**Kick-off: palletising arm for packing halls**

Small packing firms stack cartons by hand at the end of the conveyor. They have no room for a fenced robot. We will build them a six-axis collaborative robot arm with a wrist camera and a suction gripper, ready to bolt down. Plan for 1,000 a year. It is a middle-priced product: cost matters, but not ahead of reliability.

**Work**
- Payload 12 kg, gripper included. Reach 1,300 mm, from the second axis to the last, tool pointing down.
- Cartons up to 9 kg and 250 mm tall, held with threefold safety.
- First two axes 120°/s, the other four 180°/s. Base and tool turn at least 200° each way.
- Repeatability 0.2 mm.

**People**
- It works beside people, so nothing sharp, and contact must be noticed.
- If power fails at rest, every axis holds. The load may sink 25 mm at most at full reach.
- Two people install it: 45 kg at most, complete.

**It must fit**
- Our pedestal: flat top 220 mm square, four M10 threads on a 194 mm square.
- Our control cabinet: 48 V, about 300 W in normal work, with the safety relays and braking resistor.
- Customers' tools: face to ISO 9409-1-50-4-M6, and 24 V at 1 A or more at the wrist.
- Plant air at 5 bar, from the pedestal.

**Surroundings**
- Indoors, up to 40 °C, cardboard dust and splashes: IP54.

**Making**
We are an ordinary automation builder. We turn, mill, cut and weld sheet, assemble and test. Castings, forgings, mouldings, extrusions, rubber, printed parts, heat treatment, coatings, circuit boards and drive components come from the usual suppliers.

## Design

I call the axes J1 (base) to J6 (tool).

## What 12 kg at 1,300 mm asks of each axis

1. **J2 sizes the arm.** The payload alone gives 12 × 9.81 × 1.3 = 153 N m. With the arm's own weight I estimate 280 N m in the worst wrist pose. J3 sees 12 × 9.81 × 0.664 = 78 N m from the payload and, by my estimate, about 135 N m in all.

2. **Links lie side by side.** The reach is 636.1 + 557.9 + 106 = 1,300 mm. An elbow in one plane would stop the forearm from folding past the upper arm, and low pallet layers near the base need that fold. Setting the forearm 128.7 mm aside leaves about 40 mm between the tubes at mid-length, so fingers are not trapped there.

3. **The wrist is three equal modules in 106 mm steps.** Three axes crossing at one point would be more compact, but would need nested drives of different kinds.

## One hollow joint in three sizes

4. **Motor and gear sit in each joint.** Belts from the base would have to cross every moving axis. A planetary gear with 3 arc minutes of play would move the wrist 1.1 mm at full reach, so I take strain wave gears. The hat is fixed and the circular spline drives the output, on a crossed roller bearing.

   With 75% of the motor's torque passing the gear:

   | | J1, J2 | J3 | J4–J6 |
   |---|---|---|---|
   | Gear size, ratio | 32, 121 | 25, 101 | 17, 121 |
   | Joint torque, lasting / peak, N m | 281 / 459 | 140 / 204 | 38 / 54 |
   | Motor torque needed, N m | 3.1 / 5.1 | 1.85 / 2.7 | 0.42 / 0.60 |
   | Motor gives, N m | 4.3 / 12 | 2.4 / 7 | 0.5 / 1.4 |
   | Speed needed / given, rpm | 2,420 / 2,500 | 3,030 / 3,100 | 3,630 / 4,000 |

   Size 25 at J2 would give half of what it needs. J1 carries no weight about its axis, but it swings the same arm and shares J2's motor and gear.

5. **A pin brake holds each joint.** A friction brake needs a strong magnet to release it. Here a 1.5 W solenoid lifts a 4 mm pin from between the arms of a star on the motor shaft, twelve at J1 to J3 and six in the wrist. A disc spring grips the star between bronze rings, so it slips under shock: 2 × 0.15 × 810 N × 18.5 mm = 4.5 N m, or 540 N m at J2. The price is lost motion. The shaft may turn one pitch before it is caught: 30° at J1 to J3, 60° in the wrist. With six arms everywhere the load would sink about 40 mm when power fails.

6. **An output tube passes through the motor shaft.** It carries the joint's true angle to an encoder at the rear and shields the wires from the spinning shaft. One drive board reads that ring and the motor's ring. An aluminium bridge leads the board's heat into the stator carrier.

## Housings that seal and are pleasant to bump into

7. **Housings and links are hollow A356 castings.** At the upper arm's waist (101.6 mm outside, 5 mm wall) J2's peak gives 459,000 × 50.8 / 1.775 million = 13 MPa. Stiffness matters there, not strength. Bonded tubes would need separate end fittings.

8. **Each seam is a spigot, a dowel and a ring of radial screws.** Bolted flanges would stick out. At the upper arm's top, J3's peak puts 2 × 204 / (10 × 0.046) = 890 N on the hardest-worked M4, if the spigot carries nothing. Rubber bands cover the heads.

9. **Moving joints and caps are sealed.** A lip seal runs on each output flange, and a silicone wedge lies under each moulded cap. The base's foot, the camera cover's rim and the light ring with its sleeves are bedded in silicone sealant, for dry they would let splashes in. It is a neutral-curing one, which spares the ring's polycarbonate.

## Wires inside, air outside

10. **Power, bus and camera coax run through the joints.** The bores are 19 mm, and 11.5 mm in the wrist. The wires lie loose where they twist. Motor power, safe brake power and logic have separate rails. Cutting the safe rail drops all six pins.

11. **Air and the carton sensor's cable run outside in a conduit.** A customer can then change grippers without opening a joint.

## The tool end

12. **Camera and tool face share one cast module.** The lens sits 75 mm beside J6 and looks along the tool. A light ring lies under the flange. Steel sleeves through it carry most of the clamping force.

13. **Two cups hang on a 40 × 40 light profile.** The narrow one, 50 mm, pulls 100 N and the wide one, 100 mm, 395 N: 495 / 3 = 165 N, or 17 kg. That holds only under their common centre, 64 mm from J6. Under J6 itself they hold about 5 kg. A wide cup of 70 mm would carry the weight, but leave only 1.85-fold safety in a swing. The narrow one stays small, clear of a bar screw and of the carton sensor's view.

## Making 1,000 a year

- Base, housings, links and end module: gravity die cast on sand cores, then machined and painted. The cores make the hollow shapes; seats and threads are cut afterwards.
- Flanges, output tubes, carriers, front plates, shafts, hubs and gripper adapter: turned. Shaft seats are ground.
- Mounting plate, brake plates, brake stars, friction rings, brackets, camera front plate: laser-cut.
- Drive boards and tool board: parts placed by machine, then soldered.
- Heat bridges, gripper bar, cup holder: sawn from profile.
- Caps, camera cover, bezel, light ring: injection moulded, with draft and thin walls.
- Bands and cap seals: compression moulded. Conduit saddles: sintered PA12, because each has its own slanted seat.
- Bought: gears, motors, bearings, shaft seals, encoder rings, solenoids, camera, sockets, ejector, cups, conduit, sealant, fasteners.
- Outer edges left square in the model are broken too: on castings before painting, on moulded parts in the mould, on the saddles by tumbling.

## Order of assembly

1. Bond stator and rotor, fit the bearings, close the motor.
2. Stack spring, rings and star; screw on the brake hub.
3. Slide the motor into the housing; add gear, seal, output flange and tube.
4. From behind, add brake, heat bridge, board and output encoder.
5. Bed the base on its plate in sealant and build upward, threading the wires at each joint.
6. Fit end module, camera, light ring and flange, the camera cover's rim and both faces of the ring in sealant, then caps. Calibrate.
7. Add gripper and conduit.

For service, a cap comes off with three or four screws. The board, the plugs and the knob that frees the brake by hand lie under it.

## Check against the brief

- **Reach:** met, 1,300 mm.
- **Payload 12 kg:** to be tested. J2 needs about 280 of its 281 N m, so it has no lasting reserve at full reach. The parts must be weighed and this sum redone; above 281 N m J2 needs a larger gear. J4 and J5 each allow the load's centre 38 / (12 × 9.81) = 0.32 m from their axes, less the wrist's own weight.
- **Cartons 9 kg, 250 mm:** at rest the cups hold 17 kg under their common centre, but at 0.6 bar of vacuum, and cardboard leaks. Threefold safety needs 0.32 bar at rest and 0.55 bar in the swing along the bar, to be measured on real cartons; if it falls short, the ejector needs a larger nozzle. In motion to be tested: I limit acceleration to 2 m/s² across the bar or 1.5 m/s² along it. The weight takes 88 / 495 = 18% of the cups' hold. Across the bar the swing takes 9 × 2 × 0.125 / (100 × 0.025 + 395 × 0.05) = 10%, which leaves 3.6-fold safety against peeling. Along it the swing takes 9 × 1.5 × 0.125 / (100 × 0.133) = 13% of the narrow cup's hold, which leaves a little over threefold.
- **Speeds:** 120 and 180°/s by the motors' rated speeds, with only 2% in hand at J3 and 3% at J1 and J2; under full load to be tested.
- **Turn of base and tool:** the joints give 270° each way; whether the outside hose and cable follow is to be tested. There are no hard stops; the controller limits travel.
- **Repeatability:** to be tested.
- **Contact with people:** outer edges are rounded or broken, also on the laser-cut brackets and the sawn cup holder, which would be sharp as cut. Sensing by motor current is to be tested.
- **Power failure:** to be tested. Before the pins catch, the load sinks up to about 10 mm with the tool down (J2 5.6, J3 3.4, J4 0.9). The stars slip as they stop the fall, at J2 by 280 / (540 − 280) = 1.1 times its height and at J3 about as much, so the load sinks up to about 20 mm of the 25 allowed. The small wrist stars have only six arms, for J4 adds only about 1 mm. Whether the pins catch in the 12 mm gaps between twelve arms is to be tested, and so is the sink itself: if the friction is 0.12, not 0.15, J2 slips 280 / (432 − 280) = 1.8 times its height, J3 about as much, and the load sinks about 27 mm, which is too far. Disc springs a quarter stronger at J2 and J3 would bring it back to 20 mm; whether the gears bear that slip torque has to be worked out, and so has the time the pins take to drop, which these sums leave out.
- **Mass:** met, 36.8 kg estimated of 45 kg allowed.
- **Pedestal and tool face:** met: plate 220 mm square, four 11 mm holes on 194 mm; four M6 on a 50 mm circle, 31.5 mm recess, 6 mm pin hole.
- **Tool supply:** met, 24 V at 1.5 A for the 1 A asked.
- **48 V, 300 W:** voltage met; consumption to be tested.
- **Plant air at 5 bar:** hose and ejector are chosen for it; to be tested.
- **40 °C:** to be tested.
- **IP54:** to be tested. The light ring, the camera cover and the base's foot rely on sealant spread by hand, and the seams between housings and links, like the camera bezel's, on a close fit without any; I would look there first. If they leak, they need sealant too.
- **Cost:** not costed.
- **Reliability:** not shown; the life of J2's gear and of the wires that twist in the joints has to be worked out and tested.

Two more points stay open. The conduit's loop at the elbow bends tighter than endless cycling allows, so it is a wear part unless the loop is made longer; the buyer has yet to say whether one will do. The encoders have no backup cell, so a joint turned by hand without power must be checked before restarting. J1 and J6 travel more than one turn and could start a whole turn out, so their boards need that cell.

design.py (build123d, millimetres) builds the pieces and their assembly, and ends with product, the parts list, where each made piece names the folder of its shop programs. Part 1 of 4:

FILE: design.py
"""Six-axis collaborative arm, 1300 mm, 12 kg, with wrist camera, suction gripper and dress pack."""

from math import acos, copysign, cos, degrees, hypot, radians, sin, sqrt
from types import SimpleNamespace as Sizes

from build123d import *


# ---------------------------------------------------------------- axes and pose
SHOULDER_HEIGHT = 165.2  # foot to J2
ARM_OFFSET = 179  # J1 to the upper arm's middle
UPPER_ARM = 636.1  # J2 to J3
ELBOW_OFFSET = 128.7  # upper arm back to the forearm
FOREARM = 557.9  # J3 to J4
WRIST_STEP = 106  # forearm to J5, and J4 to J6
FLANGE_REACH = 113.2  # J5 to the tool face
POSE = {1: 6, 2: -10, 3: -69, 4: 11, 5: -90, 6: -175}  # from the arm standing straight up
TRAVEL = {1: 270, 2: 180, 3: 166, 4: 180, 5: 180, 6: 270}  # each way

# ---------------------------------------------------------------- fits and screws
LEAD = 0.5  # lead-in chamfer
ROUND = "round"  # marks a corner of an outline that has a radius
SLIP = 0.02  # off the radius of a spigot
JOURNAL = 0.006  # k6, on the radius of a bearing seat
BOND = 0.03  # glue line
PITCH = {2.5: 0.45, 3: 0.5, 4: 0.7, 5: 0.8, 6: 1, 8: 1.25, 10: 1.5}
CLEAR = {2.5: 2.9, 3: 3.4, 4: 4.5, 5: 5.5, 6: 6.6, 8: 9, 10: 11}
CAP_HEAD = {3: (5.5, 2.5), 4: (7, 3), 5: (8.5, 4), 6: (10, 5), 8: (13, 6), 10: (16, 8)}  # ISO 4762: head, key
SUNK_HEAD = 2.24  # ISO 10642: head over thread
BAND_T = 1.2  # rubber band over each seam's screws
BAND_GRIP = 0.4  # its bore is moulded so much under the groove's radius
HEAD_SUNK = 0.2  # seam screws lie so far under the groove's floor
RUN_GAP = 0.5  # between a housing and its output flange
NECK_R = 0.8  # in both corners of an output flange's neck
SEAM_WALLS = {3: (6, 5.5, 10), 4: (7, 6, 12), 5: (8, 7, 14)}  # by thread: wall of the socket, wall of the spigot, length of the screws
SEAM_PIN_D, SEAM_PIN_L, SEAM_PIN_IN, SEAM_PIN_HOLE, SEAM_PIN_ROOM = 3, 8, 5, 3.1, 3.2  # one dowel clocks each seam


def seam(r, rim, band, length, m, count):
    """A socket over a spigot, with a ring of radial screws under a band."""
    wall, spigot_wall, screw = SEAM_WALLS[m]
    return Sizes(r=r, rim=rim, band=band, width=rim + band, fit=r - wall, bore=r - wall - spigot_wall, pin_r=r - wall - spigot_wall / 2, length=length, depth=length + 0.3,
                 m=m, screw=screw, count=count, screw_z=rim + band / 2, head_r=r - BAND_T - HEAD_SUNK)


SHOULDER_SEAM = seam(r=75, rim=7, band=12, length=19, m=5, count=12)  # spigots and screws
ARM_FOOT_SEAM = seam(r=67, rim=3, band=12, length=15, m=5, count=12)
ARM_TOP_SEAM = seam(r=53, rim=3, band=10, length=13, m=4, count=10)
ELBOW_SEAM = seam(r=58, rim=6, band=10, length=16, m=4, count=10)
FOREARM_SEAM = seam(r=43, rim=3, band=10, length=18, m=4, count=16)
WRIST_SEAM = seam(r=43, rim=3, band=7.5, length=10.5, m=3, count=8)

# ---------------------------------------------------------------- shaft, brake and encoders, in two sizes
AUX, SAFE, FUSED = "+48V_AUX", "+48V_SAFE", "+48V_WRIST"  # rails beside the motors' own
# press: on the radius of the wave generator's ground seat. nose_seal: outside and width. flats: across those that key the friction rings.
# ring: bore and outside of the encoder rings. lead_angle: where the leads leave the carrier, between two gear screws.
# bridge_x: ends of the heat bridge. bridge_y: the edge of its shelf, and both sides of its foot
LARGE = Sizes(name="Large", shaft=30, end=28, flats=28.4, shoulder=33, shaft_bore=23, bearing=42, balls=22, seal=37, nose_seal=(35, 4), hub=50, tube=22, tube_bore=19, tube_head=39,
              ring=(30, 44), pole=2, star=34, star_root=25, star_arms=12, pin_r=32, board=45, post_r=39.5, posts=(0, 120, 240), press=0.022, spring_h=1.3, preload=300, lead_hole=9, lead_angle=-15,
              bridge_x=(-14, 21), bridge_y=(-23.5, -35, -43), bridge_screws=((-9, -38.5), (14, -38.5)), pad_w=18,
              tube_plug=(5, 35), branch_plug=(31, 14), motor_plug=(29, -22.6), brake_plug=(-30, 24), tie_offset=6.5, lead_wire="AWG16 PTFE",
              tube_pins=[AUX, "CANH", "+48V", "+48V", "+48V", FUSED, "GND", "CANL", "GND", "GND", SAFE, None],
              branch_pins=[AUX, "CANH", "+48V", "+48V", "+48V", "GND", "CANL", "GND", "GND", SAFE])
WRIST_PINS = [AUX, "CANH", "+48V", "GND", "CANL", SAFE]
SMALL = Sizes(name="Small", shaft=20, end=18, flats=18.4, shoulder=23, shaft_bore=15, bearing=32, balls=16, seal=28, nose_seal=(24, 3), hub=38, tube=14, tube_bore=11.5, tube_head=29,
              ring=(20, 33.5), pole=1.5, star=24.8, star_root=17, star_arms=6, pin_r=23.5, board=37, post_r=28.5, posts=(45, 120, 270), press=0.016, spring_h=0.8, preload=100, lead_hole=6, lead_angle=-30,
              bridge_x=(-13, 17), bridge_y=(-17.5, -25.5, -33), bridge_screws=((-8.5, -28.5), (8.5, -28.5)), pad_w=7,
              tube_plug=(5, 29.5), branch_plug=(21, 10.5), motor_plug=(22, -15), brake_plug=(-23, -22), tie_offset=5.5, lead_wire="AWG20 PTFE",
              tube_pins=WRIST_PINS, branch_pins=WRIST_PINS)
BEARING_W, RING_GAP, BALL_D, WAVE_H, LIP_SEAL_W = 7, 1.8, 3, 2, 4
CARRIER_WALL, CARRIER_FLOOR, PLATE_WEB, PILOT_L = 2.5, 6, 2.5, 3
KEY_HOLE = 5.8  # in the ledge: the heads of the two screws that close the motor key it there
FRICTION_Z, STAR_Z, HUB_Z, RING_Z = 4.3, 5.3, 8.3, 12.1  # above the carrier's back
FRICTION_T, STAR_T = 1, 2
HUB_PITCH, HUB_PILOT, SPANNER_D, SPANNER_DEPTH = 0.75, 1.2, 2, 3  # the brake hub is a ring nut
RING_T, READ_GAP = 1.5, 1.4  # encoder rings, and from each to the board; the read heads are 0.9 high
BOARD_POST, BOARD_T = 15, 1.6
TIE_POST, TIE_POST_ANGLE = 20, 120  # stands in place of one of the board's screws
TOP_RING_Z = BOARD_POST + BOARD_T + READ_GAP
TOP_HUB_H, TUBE_IN_HUB, TUBE_HEAD_T, TUBE_FLAT, MOUTH_R = 8, 6, 2, 0.3, 1.8
STEADY_WALL, STEADY_FLANGE, STEADY_PRESS = 1, 0.8, 0.06  # plain bearing for the tube's tail, in the board
STEADY_PLAY = 0.15  # on its free bore's radius: pressed in and warm, it still lets the tube turn without twisting
BRIDGE_H, SHELF_T, BRIDGE_NOTCH = 12, 3.5, 7
SET_SCREW_Z, SET_SCREW_ANGLE = 4, 155  # bears on the tube's flat, so that the output encoder finds its zero again when the board is changed
SET_SCREW_BRASS_D = 3  # thread, major diameter
SET_SCREW_BRASS_L = 8  # length with the tip
SET_SCREW_BRASS_PITCH = 0.5  # thread pitch, coarse
SET_SCREW_BRASS_KEY = 1.5  # hexagon socket, across flats
SET_SCREW_BRASS_SOCKET = 1.8  # socket depth
SET_SCREW_BRASS_TIP = 1.4  # tip diameter
SET_SCREW_BRASS_OUT = 0.7  # how far the tip stands out
SET_SCREW_BRASS_IN = 0.8  # how deep the tip sits in the screw
STAR_ARM_W = 5
BRAKE_POST, BRAKE_PLATE_T, BRAKE_HOLES = 10, 6, ((-4, -12), (-4, 12))  # from the brake pin
SOLENOID_D, SOLENOID_H, SOLENOID_M, BRAKE_PIN_D, BRAKE_STROKE = 12, 18, 6, 4, 4
KNOB_D, KNOB_T, KNOB_STEM = 7, 1.2, 2.5
BOARD_FLAT = 27  # the small board leaves a way for the cables
BUSH_WALL, BUSH_L = 0.8, 2.4  # rubber bush round the motor's leads
GEAR_SCREWS = 12
CORD, CORD_DEPTH = 1.6, 1.25  # O-ring at the lens
CAP_WALL, CAP_FILLET, CAP_DISH, SEAL_LIP, SEAL_LIP_H, SEAL_INSET = 2.5, 1.2, 0.8, 1.5, 2.5, 0.4
SEAL_SQUEEZE, SEAL_SLACK = 0.1, {"Shoulder": 0.8, "Elbow": 0.5, "Wrist": 0.5}  # the cap squeezes its seal by this share of the height, and so much more


def joint_size(**given):
    """One size of joint. z runs from the output to the cap, 0 on the branch's axis; the branch points to +x."""
    s = Sizes(**given)
    s.front = -s.out + s.seam.width + RUN_GAP  # the housing's mouth
    s.mouth = s.gear / 2 + 0.5  # seat of the output seal
    s.seal_back = s.spline_z + LIP_SEAL_W
    s.web = -s.out + s.seam.depth  # floor of the output's socket
    s.ring_z = s.spline_z + s.spline_w + 1  # face of the crossed roller's outer ring
    s.gear_back = s.spline_z + s.gear_l
    s.carrier_z = s.gear_back + s.plate_t
    s.ledge = s.carrier_z + s.flange_t
    s.ledge_back = s.ledge + s.ledge_t
    s.bearing_z = s.gear_back + PLATE_WEB - BEARING_W  # front bearing
    s.stack_z = s.gear_back + PLATE_WEB + 1 + s.coil
    s.floor = s.stack_z + s.stack + s.coil + s.coil_gap  # rear bearing
    s.back = s.floor + CARRIER_FLOOR
    s.spring_z = s.back + FRICTION_Z - s.kit.spring_h
    s.carrier_r = s.stator / 2 + CARRIER_WALL
    s.coil_room = s.stator / 2 - s.stack_rim + 0.5
    s.lead_z = s.stack_z + s.stack + s.coil / 2
    s.cap_seat = s.ledge_back + s.pillar + CAP_WALL
    fore, aft = sqrt(s.belly - s.seam.r), sqrt(s.belly - s.top_r)
    s.belly_z = s.front + (s.top - s.front) * fore / (fore + aft)
    s.bow = (s.belly - s.seam.r) / (s.belly_z - s.front) ** 2
    return s


# rated, peak: the gear's largest average and repeated torque; J1 to J3 have the high-torque series. amps: the motor's current at rated, with 75% of its torque passing the gear.
# motor: its lasting and peak torque, and its torque an ampere. newtons: the brake's disc spring; at a friction of 0.15 the star slips at 4.5, 2.5 and 0.5 N m.
# rim, cap_rim: heights of the slanted cut beside the branch, in the middle and opposite. Gear, motor, brake and pillars
SHOULDER = joint_size(name="Shoulder", kit=LARGE, seam=SHOULDER_SEAM, out=99, belly=77, top=97, top_r=71, edge=6, wall=4.5, rim=(80, 48, 24), cap_rim=(83, 61, 43),
                      frame=32, ratio=121, gear=142, gear_pcd=132, m=5, gear_screw=45, gear_l=42, hat_t=3.6, race=117, roller=7, teeth=81.3,
                      spline=110, spline_w=14, spline_pcd=100, spline_z=-73, out_screws=12, out_screw=30, plate_t=4, flange_t=4.5, ledge_t=12.5, ledge_r=60.5,
                      stator=115, stack=25, coil=6.5, coil_gap=1.5, air_d=87, rotor=72, stack_rim=2.8, slots=24, spring_t=1, spring_free=1.85, newtons=810,
                      pillar=95, pillar_m=4, pillar_r=64.5, pillars=(45, 135, 225, 315), motor=(4.3, 12, 0.225), rpm=2500, amps=14, rated=281, peak=459, speed=120)
ELBOW = joint_size(name="Elbow", kit=LARGE, seam=ELBOW_SEAM, out=78, belly=61, top=72, top_r=56.5, edge=6, wall=3.5, rim=(58, 40, 18), cap_rim=(61, 49, 32),
                   frame=25, ratio=101, gear=110, gear_pcd=102, m=4, gear_screw=40, gear_l=34, hat_t=3.3, race=89, roller=5.5, teeth=63.5,
                   spline=85, spline_w=10, spline_pcd=77, spline_z=-56, out_screws=12, out_screw=25, plate_t=4, flange_t=4.5, ledge_t=9.5, ledge_r=45.5,
                   stator=85, stack=23, coil=5.5, coil_gap=3, air_d=63, rotor=51, stack_rim=2.2, slots=18, spring_t=0.8, spring_free=1.75, newtons=455,
                   pillar=65, pillar_m=4, pillar_r=50, pillars=(45, 135, 225, 315), motor=(2.4, 7, 0.18), rpm=3100, amps=10.5, rated=140, peak=204, speed=180)
WRIST = joint_size(name="Wrist", kit=SMALL, seam=WRIST_SEAM, out=56, belly=45.3, top=59, top_r=43.3, edge=6, wall=3.2, rim=(45.5, 26, 0), cap_rim=(47.5, 32, 13),
                   frame=17, ratio=121, gear=80, gear_pcd=74, m=3, gear_screw=30, gear_l=26.5, hat_t=3, race=63.5, roller=4, teeth=43.2,
                   spline=60, spline_w=6.5, spline_pcd=54, spline_z=-41, out_screws=8, out_screw=16, plate_t=3.5, flange_t=3, ledge_t=7.5, ledge_r=33,
                   stator=60, stack=10, coil=4.5, coil_gap=1, air_d=43, rotor=33, stack_rim=1.8, slots=18, spring_t=0.5, spring_free=1.15, newtons=130,
                   pillar=50, pillar_m=3, pillar_r=37, pillars=(0, 120, 240), motor=(0.5, 1.4, 0.09), rpm=4000, amps=5, rated=38, peak=54, speed=180)
SIZE = {1: SHOULDER, 2: SHOULDER, 3: ELBOW, 4: WRIST, 5: WRIST, 6: WRIST}

# a housing's branch: its face from the axis, and how far along and round the barrel its blend reaches
BASE_BRANCH = Sizes(seam=SHOULDER_SEAM, face=ARM_OFFSET - SHOULDER.out, along=79, round=87)
SHOULDER_BRANCH = Sizes(seam=ARM_FOOT_SEAM, face=88, along=79, round=78)
ELBOW_BRANCH = Sizes(seam=ARM_TOP_SEAM, face=70, along=57, round=76)
WRIST_BRANCH = Sizes(seam=WRIST_SEAM, face=WRIST_STEP - WRIST.out, along=44.6, round=85)
BRANCH = {1: BASE_BRANCH, 2: SHOULDER_BRANCH, 3: ELBOW_BRANCH, 4: WRIST_BRANCH, 5: WRIST_BRANCH, 6: WRIST_BRANCH}

# ---------------------------------------------------------------- links: rows of (radius, distance from the foot)
BEND_FACE = 67  # J3 to the forearm's foot
BEND_DROP = ELBOW_OFFSET - ELBOW.out
BEND_FULL, BEND_TAPER = 0.55, 1
BEND_SWELL = 9  # thins the wall between the spigots
UPPER_TUBE = Sizes(foot=ARM_FOOT_SEAM, head=ARM_TOP_SEAM, length=UPPER_ARM - SHOULDER_BRANCH.face - ELBOW_BRANCH.face, wall=5, twist=0,
                   rows=((58, 48), (53.5, 85), (51.5, 135), (50.8, 240), (51.4, 335)))
FORE_TUBE = Sizes(foot=FOREARM_SEAM, head=WRIST_SEAM, length=FOREARM - BEND_FACE - WRIST_BRANCH.face, wall=4, twist=180, rows=((39.5, 110), (38, 220), (39.5, 330)))

# ---------------------------------------------------------------- base
PLATE_W, PLATE_T, PLATE_CORNER, PLATE_HOLES = 220, 20, 4, 194  # holes to the pedestal
BASE_R, BASE_FOOT, BASE_WALL, BASE_OPENING = 105, 12, 6, 84
BASE_H = SHOULDER_HEIGHT - SHOULDER.out
BASE_BOLT_R, POCKET_W, POCKET_Z = 90, 40, 16
BASE_PIN_R, BASE_PIN_D, BASE_PIN_L, PIN_SEAT, PIN_SLOT = 95, 6, 16, 7, 2
GLAND_Z, GLAND_FACE, GLAND_BOSS, GLAND_M, CABLE_D = 34, 101, 32, 20, 13
LUG_R, LUG_ANGLES, LUG_W, LUG_H = 52, (-45, 135), 16, 9  # for the earth screw and the coax coupler
COUPLER_D, COUPLER_L, COUPLER_BLOCK, COUPLER_IN, COUPLER_FOOT = 6.35, 22, 9.5, 14, 1.5  # SMA at both ends
GLAND_TILT = 3  # its boss has draft

# ---------------------------------------------------------------- end module and camera: z from J6's output toward the tool, the camera at +x
TOOL_FACE = FLANGE_REACH - WRIST.out
MODULE_H, FLANGE_Z = 40, 44  # the light ring lies between them
FLANGE_BOSS, FLANGE_BOSS_H, FLANGE_RECESS, FLANGE_PCD, FLANGE_PIN = 63, 6, 31.5, 50, 6  # ISO 9409-1-50-4-M6
RIM_SCREW_R, RIM_SCREW_ANGLE, RIM_SCREW_SEAT = 37.2, 60, 47
FLANGE_ROUND, FLANGE_PIN_L, FLANGE_PIN_IN = 1.5, 10, 7
SLEEVE_D = 8  # steel sleeves in the light ring carry the flange
RIM_PIN_D, RIM_PIN_L, RIM_PIN_R, RIM_PINS, RIM_PIN_IN, RIM_PIN_ROOM, RIM_PIN_SLOT = 5, 14, 38, (30, 200), 6, 4.5, 1  # two dowels centre and clock it, one way only
MODULE_BORE, MODULE_LEDGE, MODULE_LEDGE_R, TOOL_POST_R, TOOL_POSTS, TOOL_BOARD_R = 33.5, 6, 23, 27.5, (50, 170, 270), 32
TOOL_BOARD_FLAT, TOOL_BOARD_HOLE, GROMMET_D = 26, 8, 10  # ways for the wires
TOOL_PLUGS = {"chain": (-21, -8), "digital": (14, 8), "analog": (-15, 8), "free": (-2, -16), "camera": (22.5, -7), "buttons": (22.5, 5.5)}  # on the tool board
TOOL_NETS = {"digital": ["+24V", "DI0", "DI1", "DI2", "DO0", "DO1", "DO2", "GND"], "analog": ["+24V", None, None, "AI", "GND"], "free": ["FREE", "GND"],
             "camera": ["+5V", "LIGHT", "GND"], "buttons": ["POINT", "GND", "GRIP", "GND", "VISION", "GND"]}
TOOL_PINS = [AUX, "CANH", "CANL", "GND"]
SOCKET_ANGLES, SOCKET_Z, FREE_ANGLE, FREE_Z = (90, 135), 14, -50, 18
BUTTON_D, BUTTON_M, PAD_D = 12, 8, 14
PANEL_X, PANEL_W, PANEL_END, PANEL_DEPTH = 73, 22, 40, 0.5  # sunken strip over the dome, round the buttons
CAMERA_X, POD_END, POD_WALL = 75, 110, 4
POD_SECTION = ((1, 0), (0.93, 0.45), (0.68, 0.81), (0.2, 0.94), (-0.4, 1), (-0.85, 0.85), (-0.99, 0.45), (-1, 0))  # half of it, as shares of depth and width
POD_ROWS = ((FLANGE_Z, 29.5, 35), (30, 29.3, 35), (18, 28.7, 34.3), (8, 26.5, 31.8), (1, 22.5, 27), (-4, 16, 19.5), (-6.5, 8, 9.5), (-7.2, 2, 2.4))  # z, half depth, half width
COVER_ROWS = (POD_ROWS[0], (77, 28.3, 33.4), (POD_END, 26.5, 31))
COVER_WALL, COVER_FILLET, COVER_CORNER, WINDOW_T = 2.2, 0.9, 1.1, 2
BEZEL_Z, BEZEL_RIM, BEZEL_SEAT, BEZEL_POCKET = 103.5, 1.2, 108, 4.8
COVER_SCREWS, COVER_SEAT, GROOVE_W = ((56, -25), (56, 25)), 47.5, 11
COVER_PEGS, PEG_D, PEG_L, PEG_FLATS = ((59.5, -30), (59.5, 30)), 2.5, 2.5, 1.8  # a round one locates, a flattened one clocks
WINDOW_SCREWS = ((92, -19.5), (92, 19.5), (55, -14), (55, 14))
LENS_D, RING_LIGHT_D, SENSOR_HOLE = 23, 32, (85.5, 23.5, 6)
CAMERA_W, CAMERA_L, CAMERA_EARS = 29, 38, 20.5
CAMERA_NOSE = BEZEL_SEAT - BEZEL_Z + COVER_WALL
NECK_Z, NECK_ROWS = 23.5, ((30, 54, 37), (44, 36, 35), (56, 48, 37))  # x, width, height
NECK_SECTION = ((0, 1), (-0.8, 0.8), (-1, 0), (-0.8, -0.8), (0, -1), (0.8, -0.8), (1, 0), (0.8, 0.8))

# ---------------------------------------------------------------- gripper and dress pack
ADAPTER_H, ADAPTER_SPIGOT, BAR_W, BAR_L, BAR_SCREW = 27, 5.5, 40, 345, 12
BAR_Z = TOOL_FACE + ADAPTER_H + BAR_W / 2
SLOT_W, SLOT_LIP, SLOT_WIDE, BAR_CORE, BAR_BORE = 8.2, 4.3, 20, 15, 6.8  # 40 x 40 light profile, slot 8
BAR_WALL = 1.5  # round the chamber in each corner
HOLDER_L, HOLDER_WALL, HOLDER_FLOOR, HOLDER_PLAY = 36, 3, 4, 0.4  # the channel that carries the wide cup
CUP_DROP, CUP_WALL, CUP_HUB, STEM_M, STEM_HOLE, STEM_TOP = 35, 3, 4, 10, 10.2, 12  # both lips lie in one plane, so far under the bar
# y: along the bar. seat: its hexagon under the bar. back, back_z: its back plate across, and where the rubber begins. dish: the hollow under it
NARROW_CUP = Sizes(name="Narrow", y=-42, d=50, seat=0, flats=19, neck=14, back=42, back_z=22, cone=7, dish=4, newtons=100)
WIDE_CUP = Sizes(name="Wide", y=91, d=100, seat=HOLDER_FLOOR, flats=30, neck=28, back=90, back_z=20, cone=2, dish=6, newtons=395)
CUPS = (NARROW_CUP, WIDE_CUP)
# on the bar's front face: x to the right, y up, z out of it
BRACKET_T, BRACKET_EDGE, BAR_TIE_X = 3, 6, 114
EJECTOR_X, EJECTOR_SIZE, EJECTOR_RISE, EJECTOR_HOLES, EJECTOR_SUNK = -50, (42, 32, 18), 6, 9, 3
VALVE_SIZE, VALVE_XS, SILENCER_X, SILENCER_D, SILENCER_L = (10, 14, 15), (-1, 10), -14.5, 12, 30
PORT_D, PORT_L = 8, 3  # collet of a push-in port
UNION_AT, UNION_TILT, UNION_D, UNION_LEG, UNION_EYE = (9, -40), 32, 10, 19, 7.5  # the elbow under the ejector, from the ejector's screws
SENSOR_X, SENSOR_SIZE, SENSOR_HOLES, SENSOR_DROP, SENSOR_SCREW_DROP, SENSOR_BOOT = 56, (22, 24, 12), 7, 22, 26, 4
CONDUIT_D, STRAP_W, STRAP_T, TIE_W, TIE_T = 27.2, 20, 2, 5, 1.5
# z: along the link. angle: round it. r: the link there. out: the conduit from the link's axis. skew, rise: how it crosses the link, and how it climbs from it.
# The upper strap and the inner saddle aim the loop past the elbow's outer side, where it stays wide at both ends of J3's travel
STRAPS = (Sizes(z=135, angle=-108, r=51.6, out=69, skew=0, rise=-6), Sizes(z=325, angle=-126, r=51.6, out=70, skew=10, rise=12))
TIES = (Sizes(z=190, angle=-98, r=38.2, out=75, skew=-32, rise=-14), Sizes(z=330, angle=-92, r=39.6, out=70, skew=12, rise=1))
SADDLE_R, SADDLE_W, SADDLE_SLIT, SADDLE_WEB, SADDLE_SHOE = 18.5, 18, 2, 8, (4, 40, 36)
CONDUIT_BORE, CONDUIT_SQUEEZE, RIB_PITCH, RIB_H = 20, 0.1, 6, 2
CUFF_D, CUFF_L, CUFF_NOSE, CUFF_LIP, CUFF_SQUEEZE = 36, 24, 14, 4, 0.3
# The conduit's free ends beyond the lower strap and the outer saddle. length: to the cuff. bow, roll: the radius of its curve, and the way it points
TAILS = (Sizes(name="Lower", length=250, bow=2800, roll=45), Sizes(name="Upper", length=172, bow=2000, roll=180))
TAIL_START = 1  # from the holder's middle
HOSE_D, SENSOR_CABLE_D, CLIP_ANGLE, CLIP_Z, CLIP_W, CLIP_WALL, CLIP_RISE, CLIP_PAD = 4, 3.2, 240, -2, 12, 1.5, 8, 25  # the clip on the wrist
BUCKLE, BUCKLE_ANGLE, TIE_HEAD = (6, 14, 24), 120, (5, 7, 8)
UP = (Align.CENTER, Align.CENTER, Align.MIN)
DOWN = (Align.CENTER, Align.CENTER, Align.MAX)
SWAP = Location(Plane((0, 0, 0), x_dir=(0, 0, 1), z_dir=(1, 0, 0)))  # z along x, x along z
FLIP = Rot(180, 0, 0)


# ================================================================ features
def broken(points):
    """An outline of (r, z). A third number chamfers that corner; with ROUND after it, it rounds a square one."""
    out = []
    for before, here, after in zip(points[-1:] + points[:-1], points, points[1:] + points[:1]):
        if len(here) == 2:
            out.append(here)
            continue
        corner = Vector(here[:2])
        back, on = [(Vector(other[:2]) - corner).normalized() * here[2] for other in (before, after)]
        start, middle, end = [tuple(corner + shift)[:2] for shift in (back, (back + on) * (1 - sqrt(0.5)), on)]
        out += [start, (*middle, ROUND), end] if ROUND in here else [start, end]
    return out


def turned(points):
    outline = broken(points)
    with BuildPart() as part:
        with BuildSketch(Plane.XZ):
            with BuildLine():
                for before, here, after in zip(outline[-1:] + outline[:-1], outline, outline[1:] + outline[:1]):
                    if ROUND in here:
                        ThreePointArc(before, here[:2], after)
                    elif ROUND not in after:
                        Line(here, after)
            make_face()
        revolve(axis=Axis.Z)
    return part.part


def ring(inner, outer, z0, z1):
    return turned([(inner, z0), (outer, z0), (outer, z1), (inner, z1)])


def polar(r, angle, z=0):
    return (r * cos(radians(angle)), r * sin(radians(angle)), z)


def spaced(count, start=0):
    return [start + k * 360 / count for k in range(count)]


def radial(r, angle, z):
    """A place on a barrel, its z pointing outward."""
    return Rot(0, 0, angle) * Pos(r, 0, z) * SWAP


def seam_screws(j):
    """Heads of a seam's screws; the faces meet on z = 0 and the spigot points up."""
    return [radial(j.head_r, a, j.screw_z) for a in spaced(j.count, 180 / j.count)]


def spigot_outline(j):
    return [(j.bore, -1), (j.fit - SLIP, -1), (j.fit - SLIP, j.length, LEAD), (j.bore, j.length)]


def spigot_holes(j):
    """Threads of the screws, and the seat of the dowel."""
    seat = Pos(j.pin_r, 0, j.length) * ring(0, SEAM_PIN_D / 2, -SEAM_PIN_IN, 1)
    return [place * ring(0, j.m / 2, j.bore - j.head_r - 1, 0) for place in seam_screws(j)] + [seat]


def socket_holes(j):
    head, hole = SUNK_HEAD * j.m / 2, CLEAR[j.m] / 2
    deep = j.fit - j.head_r - 1
    sunk = turned([(0, deep), (hole, deep), (hole, hole - head), (head + 1.5, 1.5), (0, 1.5)])
    return [place * sunk for place in seam_screws(j)] + [Pos(j.pin_r, 0, j.depth) * ring(0, SEAM_PIN_HOLE / 2, -1, SEAM_PIN_ROOM)]


def socket_outside(j):
    """Rim and band groove, from the face inward."""
    return [(j.r, 0, 0.3), (j.r, j.rim), (j.r - BAND_T, j.rim), (j.r - BAND_T, j.width)]


def gear_angles(s):
    return spaced(GEAR_SCREWS, s.pillars[0] + 180 / GEAR_SCREWS)


def motor_screws(s):
    return [polar(s.gear_pcd / 2 - 0.2, a)[:2] for a in spaced(2, s.pillars[0] + 360 / GEAR_SCREWS)]


def lead_place(s):
    return radial(s.carrier_r, s.kit.lead_angle, s.lead_z)


def lead_notch(s):
    """Lets the motor's leads and their bush past the ledge as the carrier slides in."""
    return Pos(polar(s.carrier_r, s.kit.lead_angle)) * ring(0, s.kit.lead_hole / 2 + 2, s.ledge - 2, s.ledge_back + 1)


def skin_r(s, z):
    return s.belly - s.bow * (z - s.belly_z) ** 2


def barrel(s, z0, z1, inset=0):
    """The crowned body that housing, cap seal and cap share."""
    with BuildPart() as part:
        with BuildSketch(Plane.XZ):
            with BuildLine():
                side = ThreePointArc(*[(skin_r(s, z) - inset, z) for z in (z0, (z0 + z1) / 2, z1)])
                Polyline(side @ 1, (0, z1), (0, z0), side @ 0)
            make_face()
        revolve(axis=Axis.Z)
    return part.part.rotate(Axis.Z, 180)


def above(s, heights, lift=0):
    """All that lies behind a slanted cut."""
    near, middle, far = heights
    reach, sky = s.belly + 12, s.top + 60
    with BuildPart() as part:
        with BuildSketch(Plane.XZ):
            with BuildLine():
                cut = ThreePointArc((s.belly, near + lift), (0, middle + lift), (-s.belly - 1, far + lift))
                Polyline(cut @ 1, (-reach, far + lift), (-reach, sky), (reach, sky), (reach, near + lift), cut @ 0)
            make_face()
        extrude(amount=reach, both=True)
    return part.part


def loop(points):
    return Wire([Edge.make_spline([Vector(p) for p in points], periodic=True, parameters=list(range(len(points) + 1)))])


def branch_body(s, b, longer=0):
    """The branch of a housing: round at its face, and flowing into the barrel."""
    ribs = []
    for a in spaced(32, 270):
        start = Vector(b.face + longer, b.seam.r * cos(radians(a)), b.seam.r * sin(radians(a)))
        z, turn = b.along * sin(radians(a)), b.round * cos(radians(a))
        normal = Vector(polar(1, turn, 2 * s.bow * (z - s.belly_z)))
        end = Vector(polar(skin_r(s, z), turn, z))
        knee = start + Vector((end - start).dot(normal) / normal.X, 0, 0)
        ribs.append([start * (1 - t) ** 2 + knee * 2 * t * (1 - t) + (end - normal * 0.12) * t * t for t in (0, 0.2, 0.4, 0.6, 0.8, 1)])
    sections = [loop(points) for points in zip(*ribs)]
    root = loop([(0, rib[-1].Y / 2, rib[-1].Z / 2) for rib in ribs])
    faces = [Face(sections[0]), *Shell.make_loft(sections).faces(), *Shell.make_loft([sections[-1], root], True).faces(), Face(root)]
    return Solid(Shell(faces)).fix()


def branch_place(b):
    return Pos(b.face, 0, 0) * SWAP


def branch_room(s, b, longer=0):
    """The branch's bore, which opens into the barrel behind the ledge."""
    with BuildPart() as room:
        add(SWAP * ring(0, b.seam.bore, 0, b.face + b.seam.length + 1 + longer))
        add(ring(0, s.mouth + s.wall, s.front - 1, s.ledge_back).rotate(Axis.Z, 180), mode=Mode.SUBTRACT)
    return room.part


# ================================================================ joint housings, caps and seals
def housing_bore(s):
    """From the mouth to the ledge: seal seat, gear seat H7, ledge."""
    return [(s.mouth + LEAD, s.front), (s.mouth, s.front + 1), (s.mouth, s.seal_back - LEAD), (s.gear / 2, s.seal_back), (s.gear / 2, s.ledge), (s.ledge_r, s.ledge), (s.ledge_r, s.ledge_back)]


def housing(s, b):
    with BuildPart() as part:
        add(barrel(s, s.front, s.top))
        add(branch_body(s, b))
        add(above(s, s.rim), mode=Mode.SUBTRACT)
        add(branch_place(b) * turned([(0, -1), *spigot_outline(b.seam)[1:3], (0, b.seam.length)]))
        add(barrel(s, s.ledge_back, s.top, s.wall), mode=Mode.SUBTRACT)
        add(branch_room(s, b), mode=Mode.SUBTRACT)
        add(turned([(0, s.front), *housing_bore(s), (0, s.ledge_back)]), mode=Mode.SUBTRACT)
        add(lead_notch(s), mode=Mode.SUBTRACT)
        with Locations(*[polar(s.gear_pcd / 2, a, s.ledge) for a in gear_angles(s)]):
            Cylinder(s.m / 2, s.ledge_t, align=UP, mode=Mode.SUBTRACT)
        with Locations(*[polar(s.pillar_r, a, s.ledge) for a in s.pillars]):
            Cylinder(s.pillar_m / 2, s.ledge_t, align=UP, mode=Mode.SUBTRACT)
        with Locations((0, 0, s.ledge)), Locations(*motor_screws(s)):
            Cylinder(KEY_HOLE / 2, s.ledge_t, align=UP, mode=Mode.SUBTRACT)
        add([branch_place(b) * hole for hole in spigot_holes(b.seam)], mode=Mode.SUBTRACT)
    return part.part


def cap_pocket(s, inset=0):
    """The notch round one screw's head, open to the rim."""
    with BuildPart() as notch:
        with BuildSketch(Plane.XY.offset(s.cap_seat - inset)), Locations((s.pillar_r + 10, 0)):
            SlotCenterToCenter(20, CAP_HEAD[s.pillar_m][0] + 2 * CAP_FILLET + 0.2 + 1.2 * inset)
        extrude(amount=20, taper=-2)
        fillet(notch.edges().group_by(Axis.Z)[0], CAP_FILLET + inset / 2)
    return notch.part


def cap_body(s, inset=0):
    """The cap as a full body with its dish and screw pockets; with an inset, the room in it."""
    top, dish = s.top - inset, 0.72 * s.top_r + inset / 2
    with BuildPart() as part:
        add(barrel(s, s.rim[2] - 5 - inset, top, inset))
        fillet(part.edges().filter_by(GeomType.CIRCLE).sort_by(Axis.Z)[-1], s.edge - inset)
        add([cap_pocket(s, inset).rotate(Axis.Z, a) for a in s.pillars], mode=Mode.SUBTRACT)
        if inset:
            fillet(part.edges(Select.NEW), CAP_FILLET)
        add(turned([(0, top - CAP_DISH), (dish - 3, top - CAP_DISH), (dish + 3, top + CAP_DISH), (0, top + CAP_DISH)]), mode=Mode.SUBTRACT)
    return part.part


def cap(s):
    with BuildPart() as part:
        add(cap_body(s))
        add(cap_body(s, CAP_WALL), mode=Mode.SUBTRACT)
        add(above(s, s.cap_rim), mode=Mode.INTERSECT)
        with Locations(*[polar(s.pillar_r, a, s.cap_seat) for a in s.pillars]):
            Cylinder(CLEAR[s.pillar_m] / 2, CAP_WALL, align=DOWN, mode=Mode.SUBTRACT)
    return part.part


def seal_top(s):
    return [top + SEAL_SLACK[s.name] + SEAL_SQUEEZE * (top - foot) for foot, top in zip(s.rim, s.cap_rim)]


def cap_seal(s):
    """The pale wedge between housing and cap, at its free height. A lip inside the housing's rim locates it"""
    low = s.rim[2] - 8
    with BuildPart() as edge:  # room for the rubber to bulge
        add(above(s, s.cap_rim))
        add(barrel(s, low, s.top, SEAL_INSET), mode=Mode.SUBTRACT)
    with BuildPart() as lip:
        add(barrel(s, low, s.top, s.wall + 0.2))
        add(above(s, s.rim, -SEAL_LIP_H), mode=Mode.INTERSECT)
        with PolarLocations(s.pillar_r, len(s.pillars), s.pillars[0]):
            Box(30, 4 * s.pillar_m, 4 * s.top, mode=Mode.SUBTRACT)
    with BuildPart() as part:
        add(barrel(s, low, s.top))
        add(above(s, s.rim), mode=Mode.INTERSECT)
        add(lip.part)
        add(edge.part, mode=Mode.SUBTRACT)
        add(above(s, seal_top(s)), mode=Mode.SUBTRACT)
        add(barrel(s, low, s.top, s.wall + 0.2 + SEAL_LIP), mode=Mode.SUBTRACT)
        with PolarLocations(s.pillar_r, len(s.pillars), s.pillars[0]):
            Cylinder(s.pillar_m + 0.7, 4 * s.top, mode=Mode.SUBTRACT)
    return part.part


def band(j):
    return ring(j.r - BAND_T - BAND_GRIP, j.r, j.rim, j.width)


# ================================================================ inside a joint
def output_flange_outline(s):
    """Socket, band seat, neck, track of the output seal, pilot of the circular spline, seat of the nose seal."""
    j, neck, seat = s.seam, s.mouth - 0.25, s.kit.nose_seal[0] / 2
    track, step = s.mouth - LIP_SEAL_W, s.spline_z - RUN_GAP
    outside = [(r, z - s.out, *edge) for r, z, *edge in socket_outside(j)]
    return [(seat, s.web, 0.3), (j.fit, s.web, NECK_R, ROUND), (j.fit, -s.out, LEAD), *outside, (neck, j.width - s.out, NECK_R, ROUND),
            (neck, step, 0.3), (track, step), (track, s.seal_back, LEAD), (s.spline / 2, s.seal_back, LEAD), (s.spline / 2, s.spline_z), (seat, s.spline_z, 0.3)]


def output_flange(s):
    with BuildPart() as part:
        add(turned(output_flange_outline(s)))
        with Locations((0, 0, s.web)), PolarLocations(s.spline_pcd / 2, s.out_screws):
            Cylinder(CLEAR[s.m] / 2, s.spline_z - s.web, align=UP, mode=Mode.SUBTRACT)
        add([Pos(0, 0, -s.out) * hole for hole in socket_holes(s.seam)], mode=Mode.SUBTRACT)
    return part.part


def output_tube_outline(s):
    k, head, tail = s.kit, s.web - TUBE_HEAD_T, s.back + TOP_RING_Z + TUBE_IN_HUB
    seat, seal_z, body = k.nose_seal[0] / 2 - BOND, s.spline_z - k.nose_seal[1], k.tube / 2 - SLIP
    return [(k.tube_bore / 2, head, MOUTH_R, ROUND), (k.tube_head / 2, head, 0.3), (k.tube_head / 2, s.web), (seat, s.web), (seat, seal_z), (body, seal_z),
            (body, tail, 0.3), (k.tube_bore / 2, tail, 0.3)]


def output_tube(s):
    with BuildPart() as part:
        add(turned(output_tube_outline(s)))
        with Locations(radial(s.kit.tube / 2 - TUBE_FLAT, SET_SCREW_ANGLE, s.back + TOP_RING_Z + SET_SCREW_Z)):
            Box(2 * (TUBE_IN_HUB - SET_SCREW_Z), s.kit.tube, 1, align=UP, mode=Mode.SUBTRACT)
    return part.part


def motor_shaft_outline(s):
    k, nose, stop, tail = s.kit, s.spline_z - s.kit.nose_seal[1] + RUN_GAP, s.back + HUB_Z, s.back + RING_Z + RING_T
    cam, seat, free, shoulder, rotor, rotor_z = k.end / 2 + k.press, k.shaft / 2 + JOURNAL, k.shaft / 2 - 0.05, k.shoulder / 2, s.rotor / 2 - BOND, s.stack_z - 2
    return [(k.shaft_bore / 2, nose), (cam, nose, LEAD), (cam, s.spline_z + s.spline_w), (seat, s.spline_z + s.spline_w, LEAD), (seat, s.bearing_z + BEARING_W),
            (shoulder, s.bearing_z + BEARING_W), (shoulder, rotor_z - 2), (s.rotor / 2 + 1, rotor_z - 2), (s.rotor / 2 + 1, rotor_z), (rotor, rotor_z),
            (rotor, rotor_z + s.stack + 2, LEAD), (shoulder, rotor_z + s.stack + 2), (shoulder, s.floor), (seat, s.floor), (seat, s.floor + BEARING_W),
            (free, s.floor + BEARING_W + 1), (free, stop), (k.end / 2, stop), (k.end / 2, tail, LEAD), (k.shaft_bore / 2, tail)]


def motor_shaft(s):
    """Two flats key the brake's friction rings; the brake hub is screwed on its tail, up to the shoulder."""
    with BuildPart() as part:
        add(turned(motor_shaft_outline(s)))
        with Locations((0, 0, s.back + FRICTION_Z - LEAD)), PolarLocations(s.kit.flats / 2 + 1, 2):
            Box(2, s.kit.shaft, HUB_Z, align=UP, mode=Mode.SUBTRACT)
    return part.part


def front_plate_outline(s):
    """Its rim fits the gear's seat, and its pilot the stator's bore in the carrier."""
    k, web, seat, tip = s.kit, s.gear_back + PLATE_WEB, s.bearing_z - WAVE_H, s.carrier_z + PILOT_L
    stop, rim, pilot = seat - LIP_SEAL_W - 0.5, s.gear / 2 - SLIP, s.stator / 2 + BOND - SLIP
    return [(k.shaft / 2 + 1.5, stop - 1.5), (k.hub / 2, stop - 1.5, LEAD), (k.hub / 2, s.gear_back), (rim, s.gear_back), (rim, s.carrier_z, LEAD),
            (pilot, s.carrier_z), (pilot, tip, 0.3), (s.coil_room, tip), (s.coil_room, web), (k.bearing / 2, web, LEAD), (k.bearing / 2, seat),
            (k.seal / 2, seat, 0.3), (k.seal / 2, stop), (k.shaft / 2 + 1.5, stop)]


def gear_holes(s):
    return [Pos(polar(s.gear_pcd / 2, a)) * ring(0, CLEAR[s.m] / 2, s.ring_z, s.ledge) for a in gear_angles(s)]


def front_plate(s):
    with BuildPart() as part:
        add(turned(front_plate_outline(s)))
        add(gear_holes(s), mode=Mode.SUBTRACT)
        with Locations((0, 0, s.gear_back)), Locations(*motor_screws(s)):
            Cylinder(3 / 2, s.plate_t, align=UP, mode=Mode.SUBTRACT)
    return part.part


def carrier_outline(s):
    k, stop, lip = s.kit, s.stack_z + s.stack, s.floor + BEARING_W
    rim, seat = s.gear / 2 - 0.1, s.stator / 2 + BOND
    return [(seat, s.carrier_z, LEAD), (rim, s.carrier_z), (rim, s.ledge, LEAD), (s.carrier_r, s.ledge), (s.carrier_r, s.back, LEAD), (k.hub / 2, s.back),
            (k.hub / 2, lip + 1.5, LEAD), (k.seal / 2, lip + 1.5), (k.seal / 2, lip), (k.bearing / 2, lip), (k.bearing / 2, s.floor, LEAD),
            (s.coil_room, s.floor), (s.coil_room, stop), (seat, stop)]


def board_posts(k):
    return [polar(k.post_r, a)[:2] for a in k.posts]


def brake_posts(k):
    return [(x - k.pin_r, y) for x, y in BRAKE_HOLES]


def carrier(s):
    with BuildPart() as part:
        add(turned(carrier_outline(s)))
        add(gear_holes(s), mode=Mode.SUBTRACT)
        with Locations((0, 0, s.carrier_z)), Locations(*motor_screws(s)):
            Cylinder(CLEAR[3] / 2, s.flange_t, align=UP, mode=Mode.SUBTRACT)
        with Locations((0, 0, s.back)), Locations(*board_posts(s.kit), *brake_posts(s.kit), *s.kit.bridge_screws):
            Cylinder(3 / 2, CARRIER_FLOOR + 2, align=DOWN, mode=Mode.SUBTRACT)
        with Locations(lead_place(s) * Pos(0, 0, 1)):
            Cylinder(s.kit.lead_hole / 2, 8, align=DOWN, mode=Mode.SUBTRACT)
    return part.part


def brake_hub_outline(k):
    """Closes the brake's stack below, and carries the motor's encoder ring above. It goes on with thread lock."""
    step, seat = RING_Z - HUB_Z, k.ring[0] / 2 - BOND
    return [(k.end / 2, 0, 0.3), (k.ring[1] / 2, 0), (k.ring[1] / 2, step), (seat, step), (seat, step + RING_T, 0.3), (k.end / 2, step + RING_T)]


def spanner_holes(k):
    return [radial(k.ring[1] / 2, a, (RING_Z - HUB_Z) / 2) for a in spaced(2, 90)]


def brake_hub(k):
    with BuildPart() as part:
        add(turned(brake_hub_outline(k)))
        with Locations(*spanner_holes(k)):
            Cylinder(SPANNER_D / 2, 2 * SPANNER_DEPTH, mode=Mode.SUBTRACT)
    return part.part


def friction_ring(k):
    with BuildPart() as part:
        with BuildSketch():
            Circle(k.ring[1] / 2 - 0.5)
            with BuildSketch(mode=Mode.SUBTRACT):
                Circle(k.shaft / 2 + 0.1)
                Rectangle(k.flats + 0.2, k.ring[1], mode=Mode.INTERSECT)
                fillet(vertices(), 0.5)
        extrude(amount=FRICTION_T)
    return part.part


def encoder_hub_outline(k):
    """It stands on the tube's end, and leads the wires in over a rounded mouth."""
    seat = k.ring[0] / 2 - BOND
    return [(k.tube / 2, 0, 0.3), (seat, 0, 0.3), (seat, RING_T), (k.ring[1] / 2, RING_T), (k.ring[1] / 2, TOP_HUB_H, LEAD),
            (k.tube_bore / 2, TOP_HUB_H, MOUTH_R, ROUND), (k.tube_bore / 2, TUBE_IN_HUB), (k.tube / 2, TUBE_IN_HUB)]


def encoder_hub(k):
    with BuildPart() as part:
        add(turned(encoder_hub_outline(k)))
        with Locations(radial(0, SET_SCREW_ANGLE, SET_SCREW_Z)):
            Cylinder(3 / 2, k.ring[1], align=UP, mode=Mode.SUBTRACT)
    return part.part


def brake_star(k):
    with BuildPart() as part:
        with BuildSketch() as outline:
            Circle(k.star_root)
            with PolarLocations(k.star / 2, k.star_arms, 180 / k.star_arms):
                Rectangle(k.star - 0.3, STAR_ARM_W)
            roots, tips = outline.vertices().group_by(lambda corner: hypot(corner.X, corner.Y) > k.star_root + 1)
            fillet(roots, 1)
            fillet(outline.vertices().sort_by_distance((0, 0, 0))[-len(tips):], 0.3)
            Circle(k.shaft / 2 + 0.1, mode=Mode.SUBTRACT)
        extrude(amount=STAR_T)
    return part.part


def make_brake_plate():
    with BuildPart() as part:
        with BuildSketch():
            with Locations((-2, 0)):
                RectangleRounded(14, 34, 4)
            Circle(SOLENOID_M / 2, mode=Mode.SUBTRACT)
            with Locations(*BRAKE_HOLES):
                Circle(CLEAR[3] / 2, mode=Mode.SUBTRACT)
        extrude(amount=BRAKE_PLATE_T)
    return part.part


def bridge_section(k):
    """(y, z): the foot stands outside the star, and the shelf reaches over it."""
    edge, inner, outer = k.bridge_y
    return [(outer, 0), (inner, 0), (inner, BRIDGE_H - SHELF_T), (edge, BRIDGE_H - SHELF_T), (edge, BRIDGE_H), (outer, BRIDGE_H)]


def heat_bridge(k):
    """Leads the heat of the drive's switches and shunts from a soft pad into the carrier, and so to the housing."""
    with BuildPart() as part:
        with BuildSketch(Plane.YZ.offset(k.bridge_x[0])):
            Polygon(*bridge_section(k), align=None)
        extrude(amount=k.bridge_x[1] - k.bridge_x[0])
        with Locations((0, 0, BRIDGE_H)), Locations(*k.bridge_screws):
            CounterSinkHole(CLEAR[3] / 2, SUNK_HEAD * 3 / 2, BRIDGE_H, 90)
        if k is SMALL:
            with BuildSketch(), Locations((0, BRIDGE_NOTCH / 2 - k.post_r)):  # round a standoff of the board
                RectangleRounded(BRIDGE_NOTCH, 2 * BRIDGE_NOTCH, 3, align=(Align.CENTER, Align.MAX))
            extrude(amount=BRIDGE_H, mode=Mode.SUBTRACT)
    return part.part


def drive_board(k):
    with BuildPart() as part:
        with BuildSketch() as outline:
            Circle(k.board)
            with Locations((-k.pin_r + SOLENOID_D / 2 + 0.5, 0)):  # the brake stands here
                Rectangle(40, 36, align=(Align.MAX, Align.CENTER), mode=Mode.SUBTRACT)
            if k is SMALL:
                with Locations((BOARD_FLAT, 0)):
                    Rectangle(20, 80, align=(Align.MIN, Align.CENTER), mode=Mode.SUBTRACT)
                with Locations(*[polar(WRIST.pillar_r, a) for a in WRIST.pillars[1:]]):
                    Circle(4.2, mode=Mode.SUBTRACT)
            fillet(outline.vertices(), 1)
            Circle(k.tube / 2 + STEADY_WALL, mode=Mode.SUBTRACT)
            with Locations(*board_posts(k)):
                Circle(3.2 / 2, mode=Mode.SUBTRACT)
        extrude(amount=BOARD_T)
    return part.part


# ================================================================ base and links
def make_mounting_plate():
    with BuildPart() as part:
        with BuildSketch():
            RectangleRounded(PLATE_W, PLATE_W, PLATE_CORNER)
            with GridLocations(PLATE_HOLES, PLATE_HOLES, 2, 2):
                Circle(CLEAR[10] / 2, mode=Mode.SUBTRACT)
            with PolarLocations(BASE_BOLT_R, 4, 45):
                Circle(10 / 2, mode=Mode.SUBTRACT)
            with PolarLocations(BASE_PIN_R, 2):
                Circle(BASE_PIN_D / 2, mode=Mode.SUBTRACT)
        extrude(amount=PLATE_T)
        chamfer([edge for face in part.faces().filter_by(Plane.XY) for edge in face.outer_wire().edges()], LEAD)
    return part.part


GLAND_PLACE = radial(GLAND_FACE, -90, GLAND_Z) * Rot(0, GLAND_TILT, 0)


def base_body(stock=0):
    """The flared foot as a full body, with its bolt pockets and the gland's boss."""
    j = SHOULDER_SEAM
    with BuildPart() as part:
        with BuildSketch(Plane.XZ):
            with BuildLine():
                flare = ThreePointArc((BASE_R - 0.5, BASE_FOOT), (89, 38), (j.r + 0.2, BASE_H - 2))
                Polyline(flare @ 1, (j.r, BASE_H + stock), (0, BASE_H + stock), (0, -stock), (BASE_R, -stock), flare @ 0)
            make_face()
        revolve(axis=Axis.Z)
        with BuildSketch(Plane.XY.offset(POCKET_Z)):
            with PolarLocations(j.r + 1 + POCKET_W, 4, 45):
                SlotCenterToCenter(POCKET_W - 4, POCKET_W)
        extrude(amount=BASE_H, taper=-2, mode=Mode.SUBTRACT)
        with BuildSketch(Plane(GLAND_PLACE)):
            with BuildLine():
                crown = CenterArc((0, 0), GLAND_BOSS / 2, -86, 172)
                Polyline(crown @ 1, (BASE_FOOT - GLAND_Z - 1, GLAND_BOSS / 2 + 1.6), (BASE_FOOT - GLAND_Z - 1, -GLAND_BOSS / 2 - 1.6), crown @ 0)
            make_face()
        extrude(amount=-25)
    return part.part


def base_room():
    j = SHOULDER_SEAM
    with BuildPart() as room:
        add(turned([(0, -5), (BASE_OPENING, -5), (BASE_OPENING, 8), (BASE_R - 11, BASE_FOOT), (BASE_R - 11, 18), (j.bore + 11.5, BASE_H - 9), (j.bore, BASE_H - 3),
                    (j.bore, BASE_H + j.length + 5), (0, BASE_H + j.length + 5)]))
        with BuildSketch(Plane.XY.offset(-5)):
            with PolarLocations(j.r + 1 + POCKET_W, 4, 45):
                SlotCenterToCenter(POCKET_W - 4, POCKET_W + 2 * BASE_WALL + 2)
        extrude(amount=BASE_H + 5, mode=Mode.SUBTRACT)
        with BuildSketch(Plane.XY.offset(1)), PolarLocations(LUG_R + 12, len(LUG_ANGLES), LUG_ANGLES[0]):
            SlotCenterToCenter(24, LUG_W)
        extrude(amount=LUG_H - 1, mode=Mode.SUBTRACT)
    return room.part

def make_base():
    """Its foot is bedded in sealant on the mounting plate."""
    j = SHOULDER_SEAM
    with BuildPart() as part:
        add(base_body())
        add(Pos(0, 0, BASE_H) * turned(spigot_outline(j)))
        add(base_room(), mode=Mode.SUBTRACT)
        with PolarLocations(BASE_BOLT_R, 4, 45):
            Cylinder(CLEAR[10] / 2, POCKET_Z, align=UP, mode=Mode.SUBTRACT)
        with Locations(*[polar(LUG_R, a) for a in LUG_ANGLES]):
            Cylinder(4 / 2, LUG_H, align=UP, mode=Mode.SUBTRACT)
        with BuildSketch():  # one pin locates, the other clocks in a slot
            with Locations((BASE_PIN_R, 0)):
                Circle(BASE_PIN_D / 2)
            with Locations((-BASE_PIN_R, 0)):
                SlotCenterToCenter(PIN_SLOT, BASE_PIN_D)
        extrude(amount=PIN_SEAT, mode=Mode.SUBTRACT)
        add(GLAND_PLACE * ring(0, GLAND_M / 2, -30, 1), mode=Mode.SUBTRACT)
        add([Pos(0, 0, BASE_H) * hole for hole in spigot_holes(j)], mode=Mode.SUBTRACT)
    return part.part


def link_body(t, inset=0, z0=0, z1=0):
    """A waisted link as a full body between its sockets, and z0 and z1 beyond its faces."""
    rows = [(t.foot.r, t.foot.width), *t.rows, (t.head.r, t.length - t.head.width)]
    with BuildPart() as part:
        with BuildSketch(Plane.XZ):
            with BuildLine():
                side = Spline(*[(r - inset, z) for r, z in rows])
                Polyline(side @ 1, (t.head.r - inset, t.length + z1), (0, t.length + z1), (0, -z0), (t.foot.r - inset, -z0), side @ 0)
            make_face()
        revolve(axis=Axis.Z)
    return part.part


def link_ends(t):
    return ((t.foot, Location()), (t.head, Pos(0, 0, t.length) * FLIP * Rot(0, 0, t.twist)))


def link_room(t, longer=0):
    """The cored hollow, with a collar behind each socket."""
    with BuildPart() as room:
        add(link_body(t, t.wall, longer, longer))
        for j, end in link_ends(t):
            add(end * turned([(j.fit - 1.5, -longer), (j.r, -longer), (j.r, j.depth + 16), (j.bore - 1, j.depth + 5), (j.bore - 1, j.depth - 1), (j.fit - 1.5, j.depth - 1)]),
                mode=Mode.SUBTRACT)
    return room.part


def link(t):
    with BuildPart() as part:
        add(link_body(t))
        add(link_room(t), mode=Mode.SUBTRACT)
        for j, end in link_ends(t):
            add(end * turned([(0, 0), (j.fit + LEAD, 0), (j.fit, LEAD), (j.fit, j.depth), (0, j.depth)]), mode=Mode.SUBTRACT)
            add(end * ring(j.r - BAND_T, j.r + 1, j.rim, j.width), mode=Mode.SUBTRACT)
            add([end * hole for hole in socket_holes(j)], mode=Mode.SUBTRACT)
    return part.part


BEND_ENDS = ((ELBOW_SEAM, Location()), (FOREARM_SEAM, Pos(BEND_FACE, 0, -BEND_DROP) * SWAP))


def bend_body(start=ELBOW_SEAM.r, end=FOREARM_SEAM.r, swell=0):
    """A quarter bend that narrows from J3's output to the forearm, in four patches; swell widens it between its ends."""
    patches = []
    for quarter in spaced(4):
        net = []
        for u, v, _ in (polar(1, quarter), polar(sqrt(2), quarter + 45), polar(1, quarter + 90)):
            first, last = start + swell - BEND_TAPER, end + swell + BEND_TAPER
            net.append([(u * start, v * start, 0), (u * first, v * first, -BEND_FULL * (BEND_FACE - u * first)),
                        (BEND_FACE - BEND_FULL * (BEND_DROP - u * last), v * last, u * last - BEND_DROP), (BEND_FACE, v * end, u * end - BEND_DROP)])
        patches.append(Face.make_bezier_surface(net, [[weight] * 4 for weight in (1, sqrt(0.5), 1)]))
    rims = [Wire([min(patch.edges(), key=lambda edge: abs(Plane(place).to_local_coords(edge @ 0.5).Z)) for patch in patches]) for _, place in BEND_ENDS]
    return Solid(Shell(patches + [Face(rim) for rim in rims])).fix()


def bend_room():
    return bend_body(ELBOW_SEAM.bore, FOREARM_SEAM.bore, BEND_SWELL)


def make_elbow_piece():
    with BuildPart() as part:
        add(bend_body())
        add(bend_room(), mode=Mode.SUBTRACT)
        for j, end in BEND_ENDS:
            add(end * turned([(r, max(z, 0), *edge) for r, z, *edge in spigot_outline(j)]))
            add([end * hole for hole in spigot_holes(j)], mode=Mode.SUBTRACT)
    return part.part


# ================================================================ end module and camera
SOCKET_PLACES = [radial(WRIST_SEAM.r - 1, a, SOCKET_Z) for a in SOCKET_ANGLES]
BUTTON_PLACES = [radial(WRIST_SEAM.r - 1.5, FREE_ANGLE, FREE_Z),  # free drive
                 Pos(PANEL_X, 32.3, 29) * Rot(-90, 0, 0), Pos(PANEL_X, 28.8, 8) * Rot(-112, 0, 0),  # point, gripper
                 Pos(CAMERA_X, 0, -5.5) * FLIP]  # vision


def pod_section(z, depth, width, inset=0):
    half = [(CAMERA_X + u * (depth - inset), v * (width - inset), z) for u, v in POD_SECTION]
    return loop(half + [(x, -y, z) for x, y, z in half[-2:0:-1]])


def button_panel():
    with BuildPart() as skin:
        with BuildSketch(Plane.XZ):
            SlotCenterPoint((PANEL_X, 0), (PANEL_X, PANEL_END - PANEL_W / 2), PANEL_W)
        extrude(amount=POD_END, both=True)
        add(Solid.make_loft([pod_section(z + PANEL_DEPTH, depth, width, PANEL_DEPTH) for z, depth, width in POD_ROWS]), mode=Mode.SUBTRACT)
    return skin.part


def module_body(stock=0):
    """Barrel, neck and the camera's dome as one full body."""
    with BuildPart() as part:
        add(Solid.make_loft([pod_section(*row) for row in POD_ROWS]))
        if stock:
            extrude(part.faces().sort_by(Axis.Z)[-1], amount=stock)
        add(button_panel(), mode=Mode.SUBTRACT)
        add(Solid.make_loft([loop([(x, u * width / 2, NECK_Z + v * height / 2) for u, v in NECK_SECTION]) for x, width, height in NECK_ROWS]))
        add(ring(0, WRIST_SEAM.r + 0.3, MODULE_H + stock, TOOL_FACE), mode=Mode.SUBTRACT)
        add(ring(0, WRIST_SEAM.r, -stock, MODULE_H + stock).rotate(Axis.Z, 180))
    return part.part


def module_room():
    j = WRIST_SEAM
    with BuildPart() as room:
        add(Solid.make_loft([pod_section(FLANGE_Z + 4, *POD_ROWS[0][1:], POD_WALL), *[pod_section(*row, POD_WALL + k / 2) for k, row in enumerate(POD_ROWS[1:4])],
                             pod_section(-1, 14, 17.5)]))
        with Locations(*[(x - 4, y * 1.16, 0) for x, y in COVER_SCREWS]):  # bosses of the cover's screws
            Cylinder(10, TOOL_FACE, align=UP, mode=Mode.SUBTRACT)
        add(turned([(0, -j.length - 4), (j.bore, -j.length - 4), (j.bore, 0), (MODULE_LEDGE_R, 0), (MODULE_LEDGE_R, MODULE_LEDGE), (MODULE_BORE, MODULE_LEDGE),
                    (MODULE_BORE, FLANGE_Z + 4), (0, FLANGE_Z + 4)]).rotate(Axis.Z, 180))
        with BuildSketch(Plane.YZ.offset(25)), Locations((0, NECK_Z)):  # way for the camera's cable
            RectangleRounded(24, 25, 6)
        extrude(amount=35)
    return room.part


def make_end_module():
    j = WRIST_SEAM
    with BuildPart() as part:
        add(module_body())
        add(FLIP * turned([(0, -1), *spigot_outline(j)[1:3], (0, j.length)]))
        add(module_room(), mode=Mode.SUBTRACT)
        add([FLIP * hole for hole in spigot_holes(j)], mode=Mode.SUBTRACT)
        with Locations((0, 0, MODULE_H)), PolarLocations(RIM_SCREW_R, 4, RIM_SCREW_ANGLE):
            Cylinder(4 / 2, 12, align=DOWN, mode=Mode.SUBTRACT)
        with Locations(*[polar(TOOL_POST_R, a) for a in TOOL_POSTS]):
            Cylinder(3 / 2, MODULE_LEDGE, align=UP, mode=Mode.SUBTRACT)
        with Locations((0, 0, FLANGE_Z)), Locations(*COVER_SCREWS):
            Cylinder(3 / 2, 9, align=DOWN, mode=Mode.SUBTRACT)
        with Locations(*[polar(RIM_PIN_R, a, MODULE_H) for a in RIM_PINS]):
            Cylinder(RIM_PIN_D / 2, RIM_PIN_IN, align=DOWN, mode=Mode.SUBTRACT)
        with Locations((0, 0, FLANGE_Z)), Locations(*COVER_PEGS):
            Cylinder(PEG_D / 2, PEG_L + 1, align=DOWN, mode=Mode.SUBTRACT)
        with Locations(*SOCKET_PLACES, *BUTTON_PLACES):
            Cylinder(PAD_D / 2, 5, align=UP, mode=Mode.SUBTRACT)
            Cylinder(BUTTON_M / 2, 10, align=DOWN, mode=Mode.SUBTRACT)
    return part.part
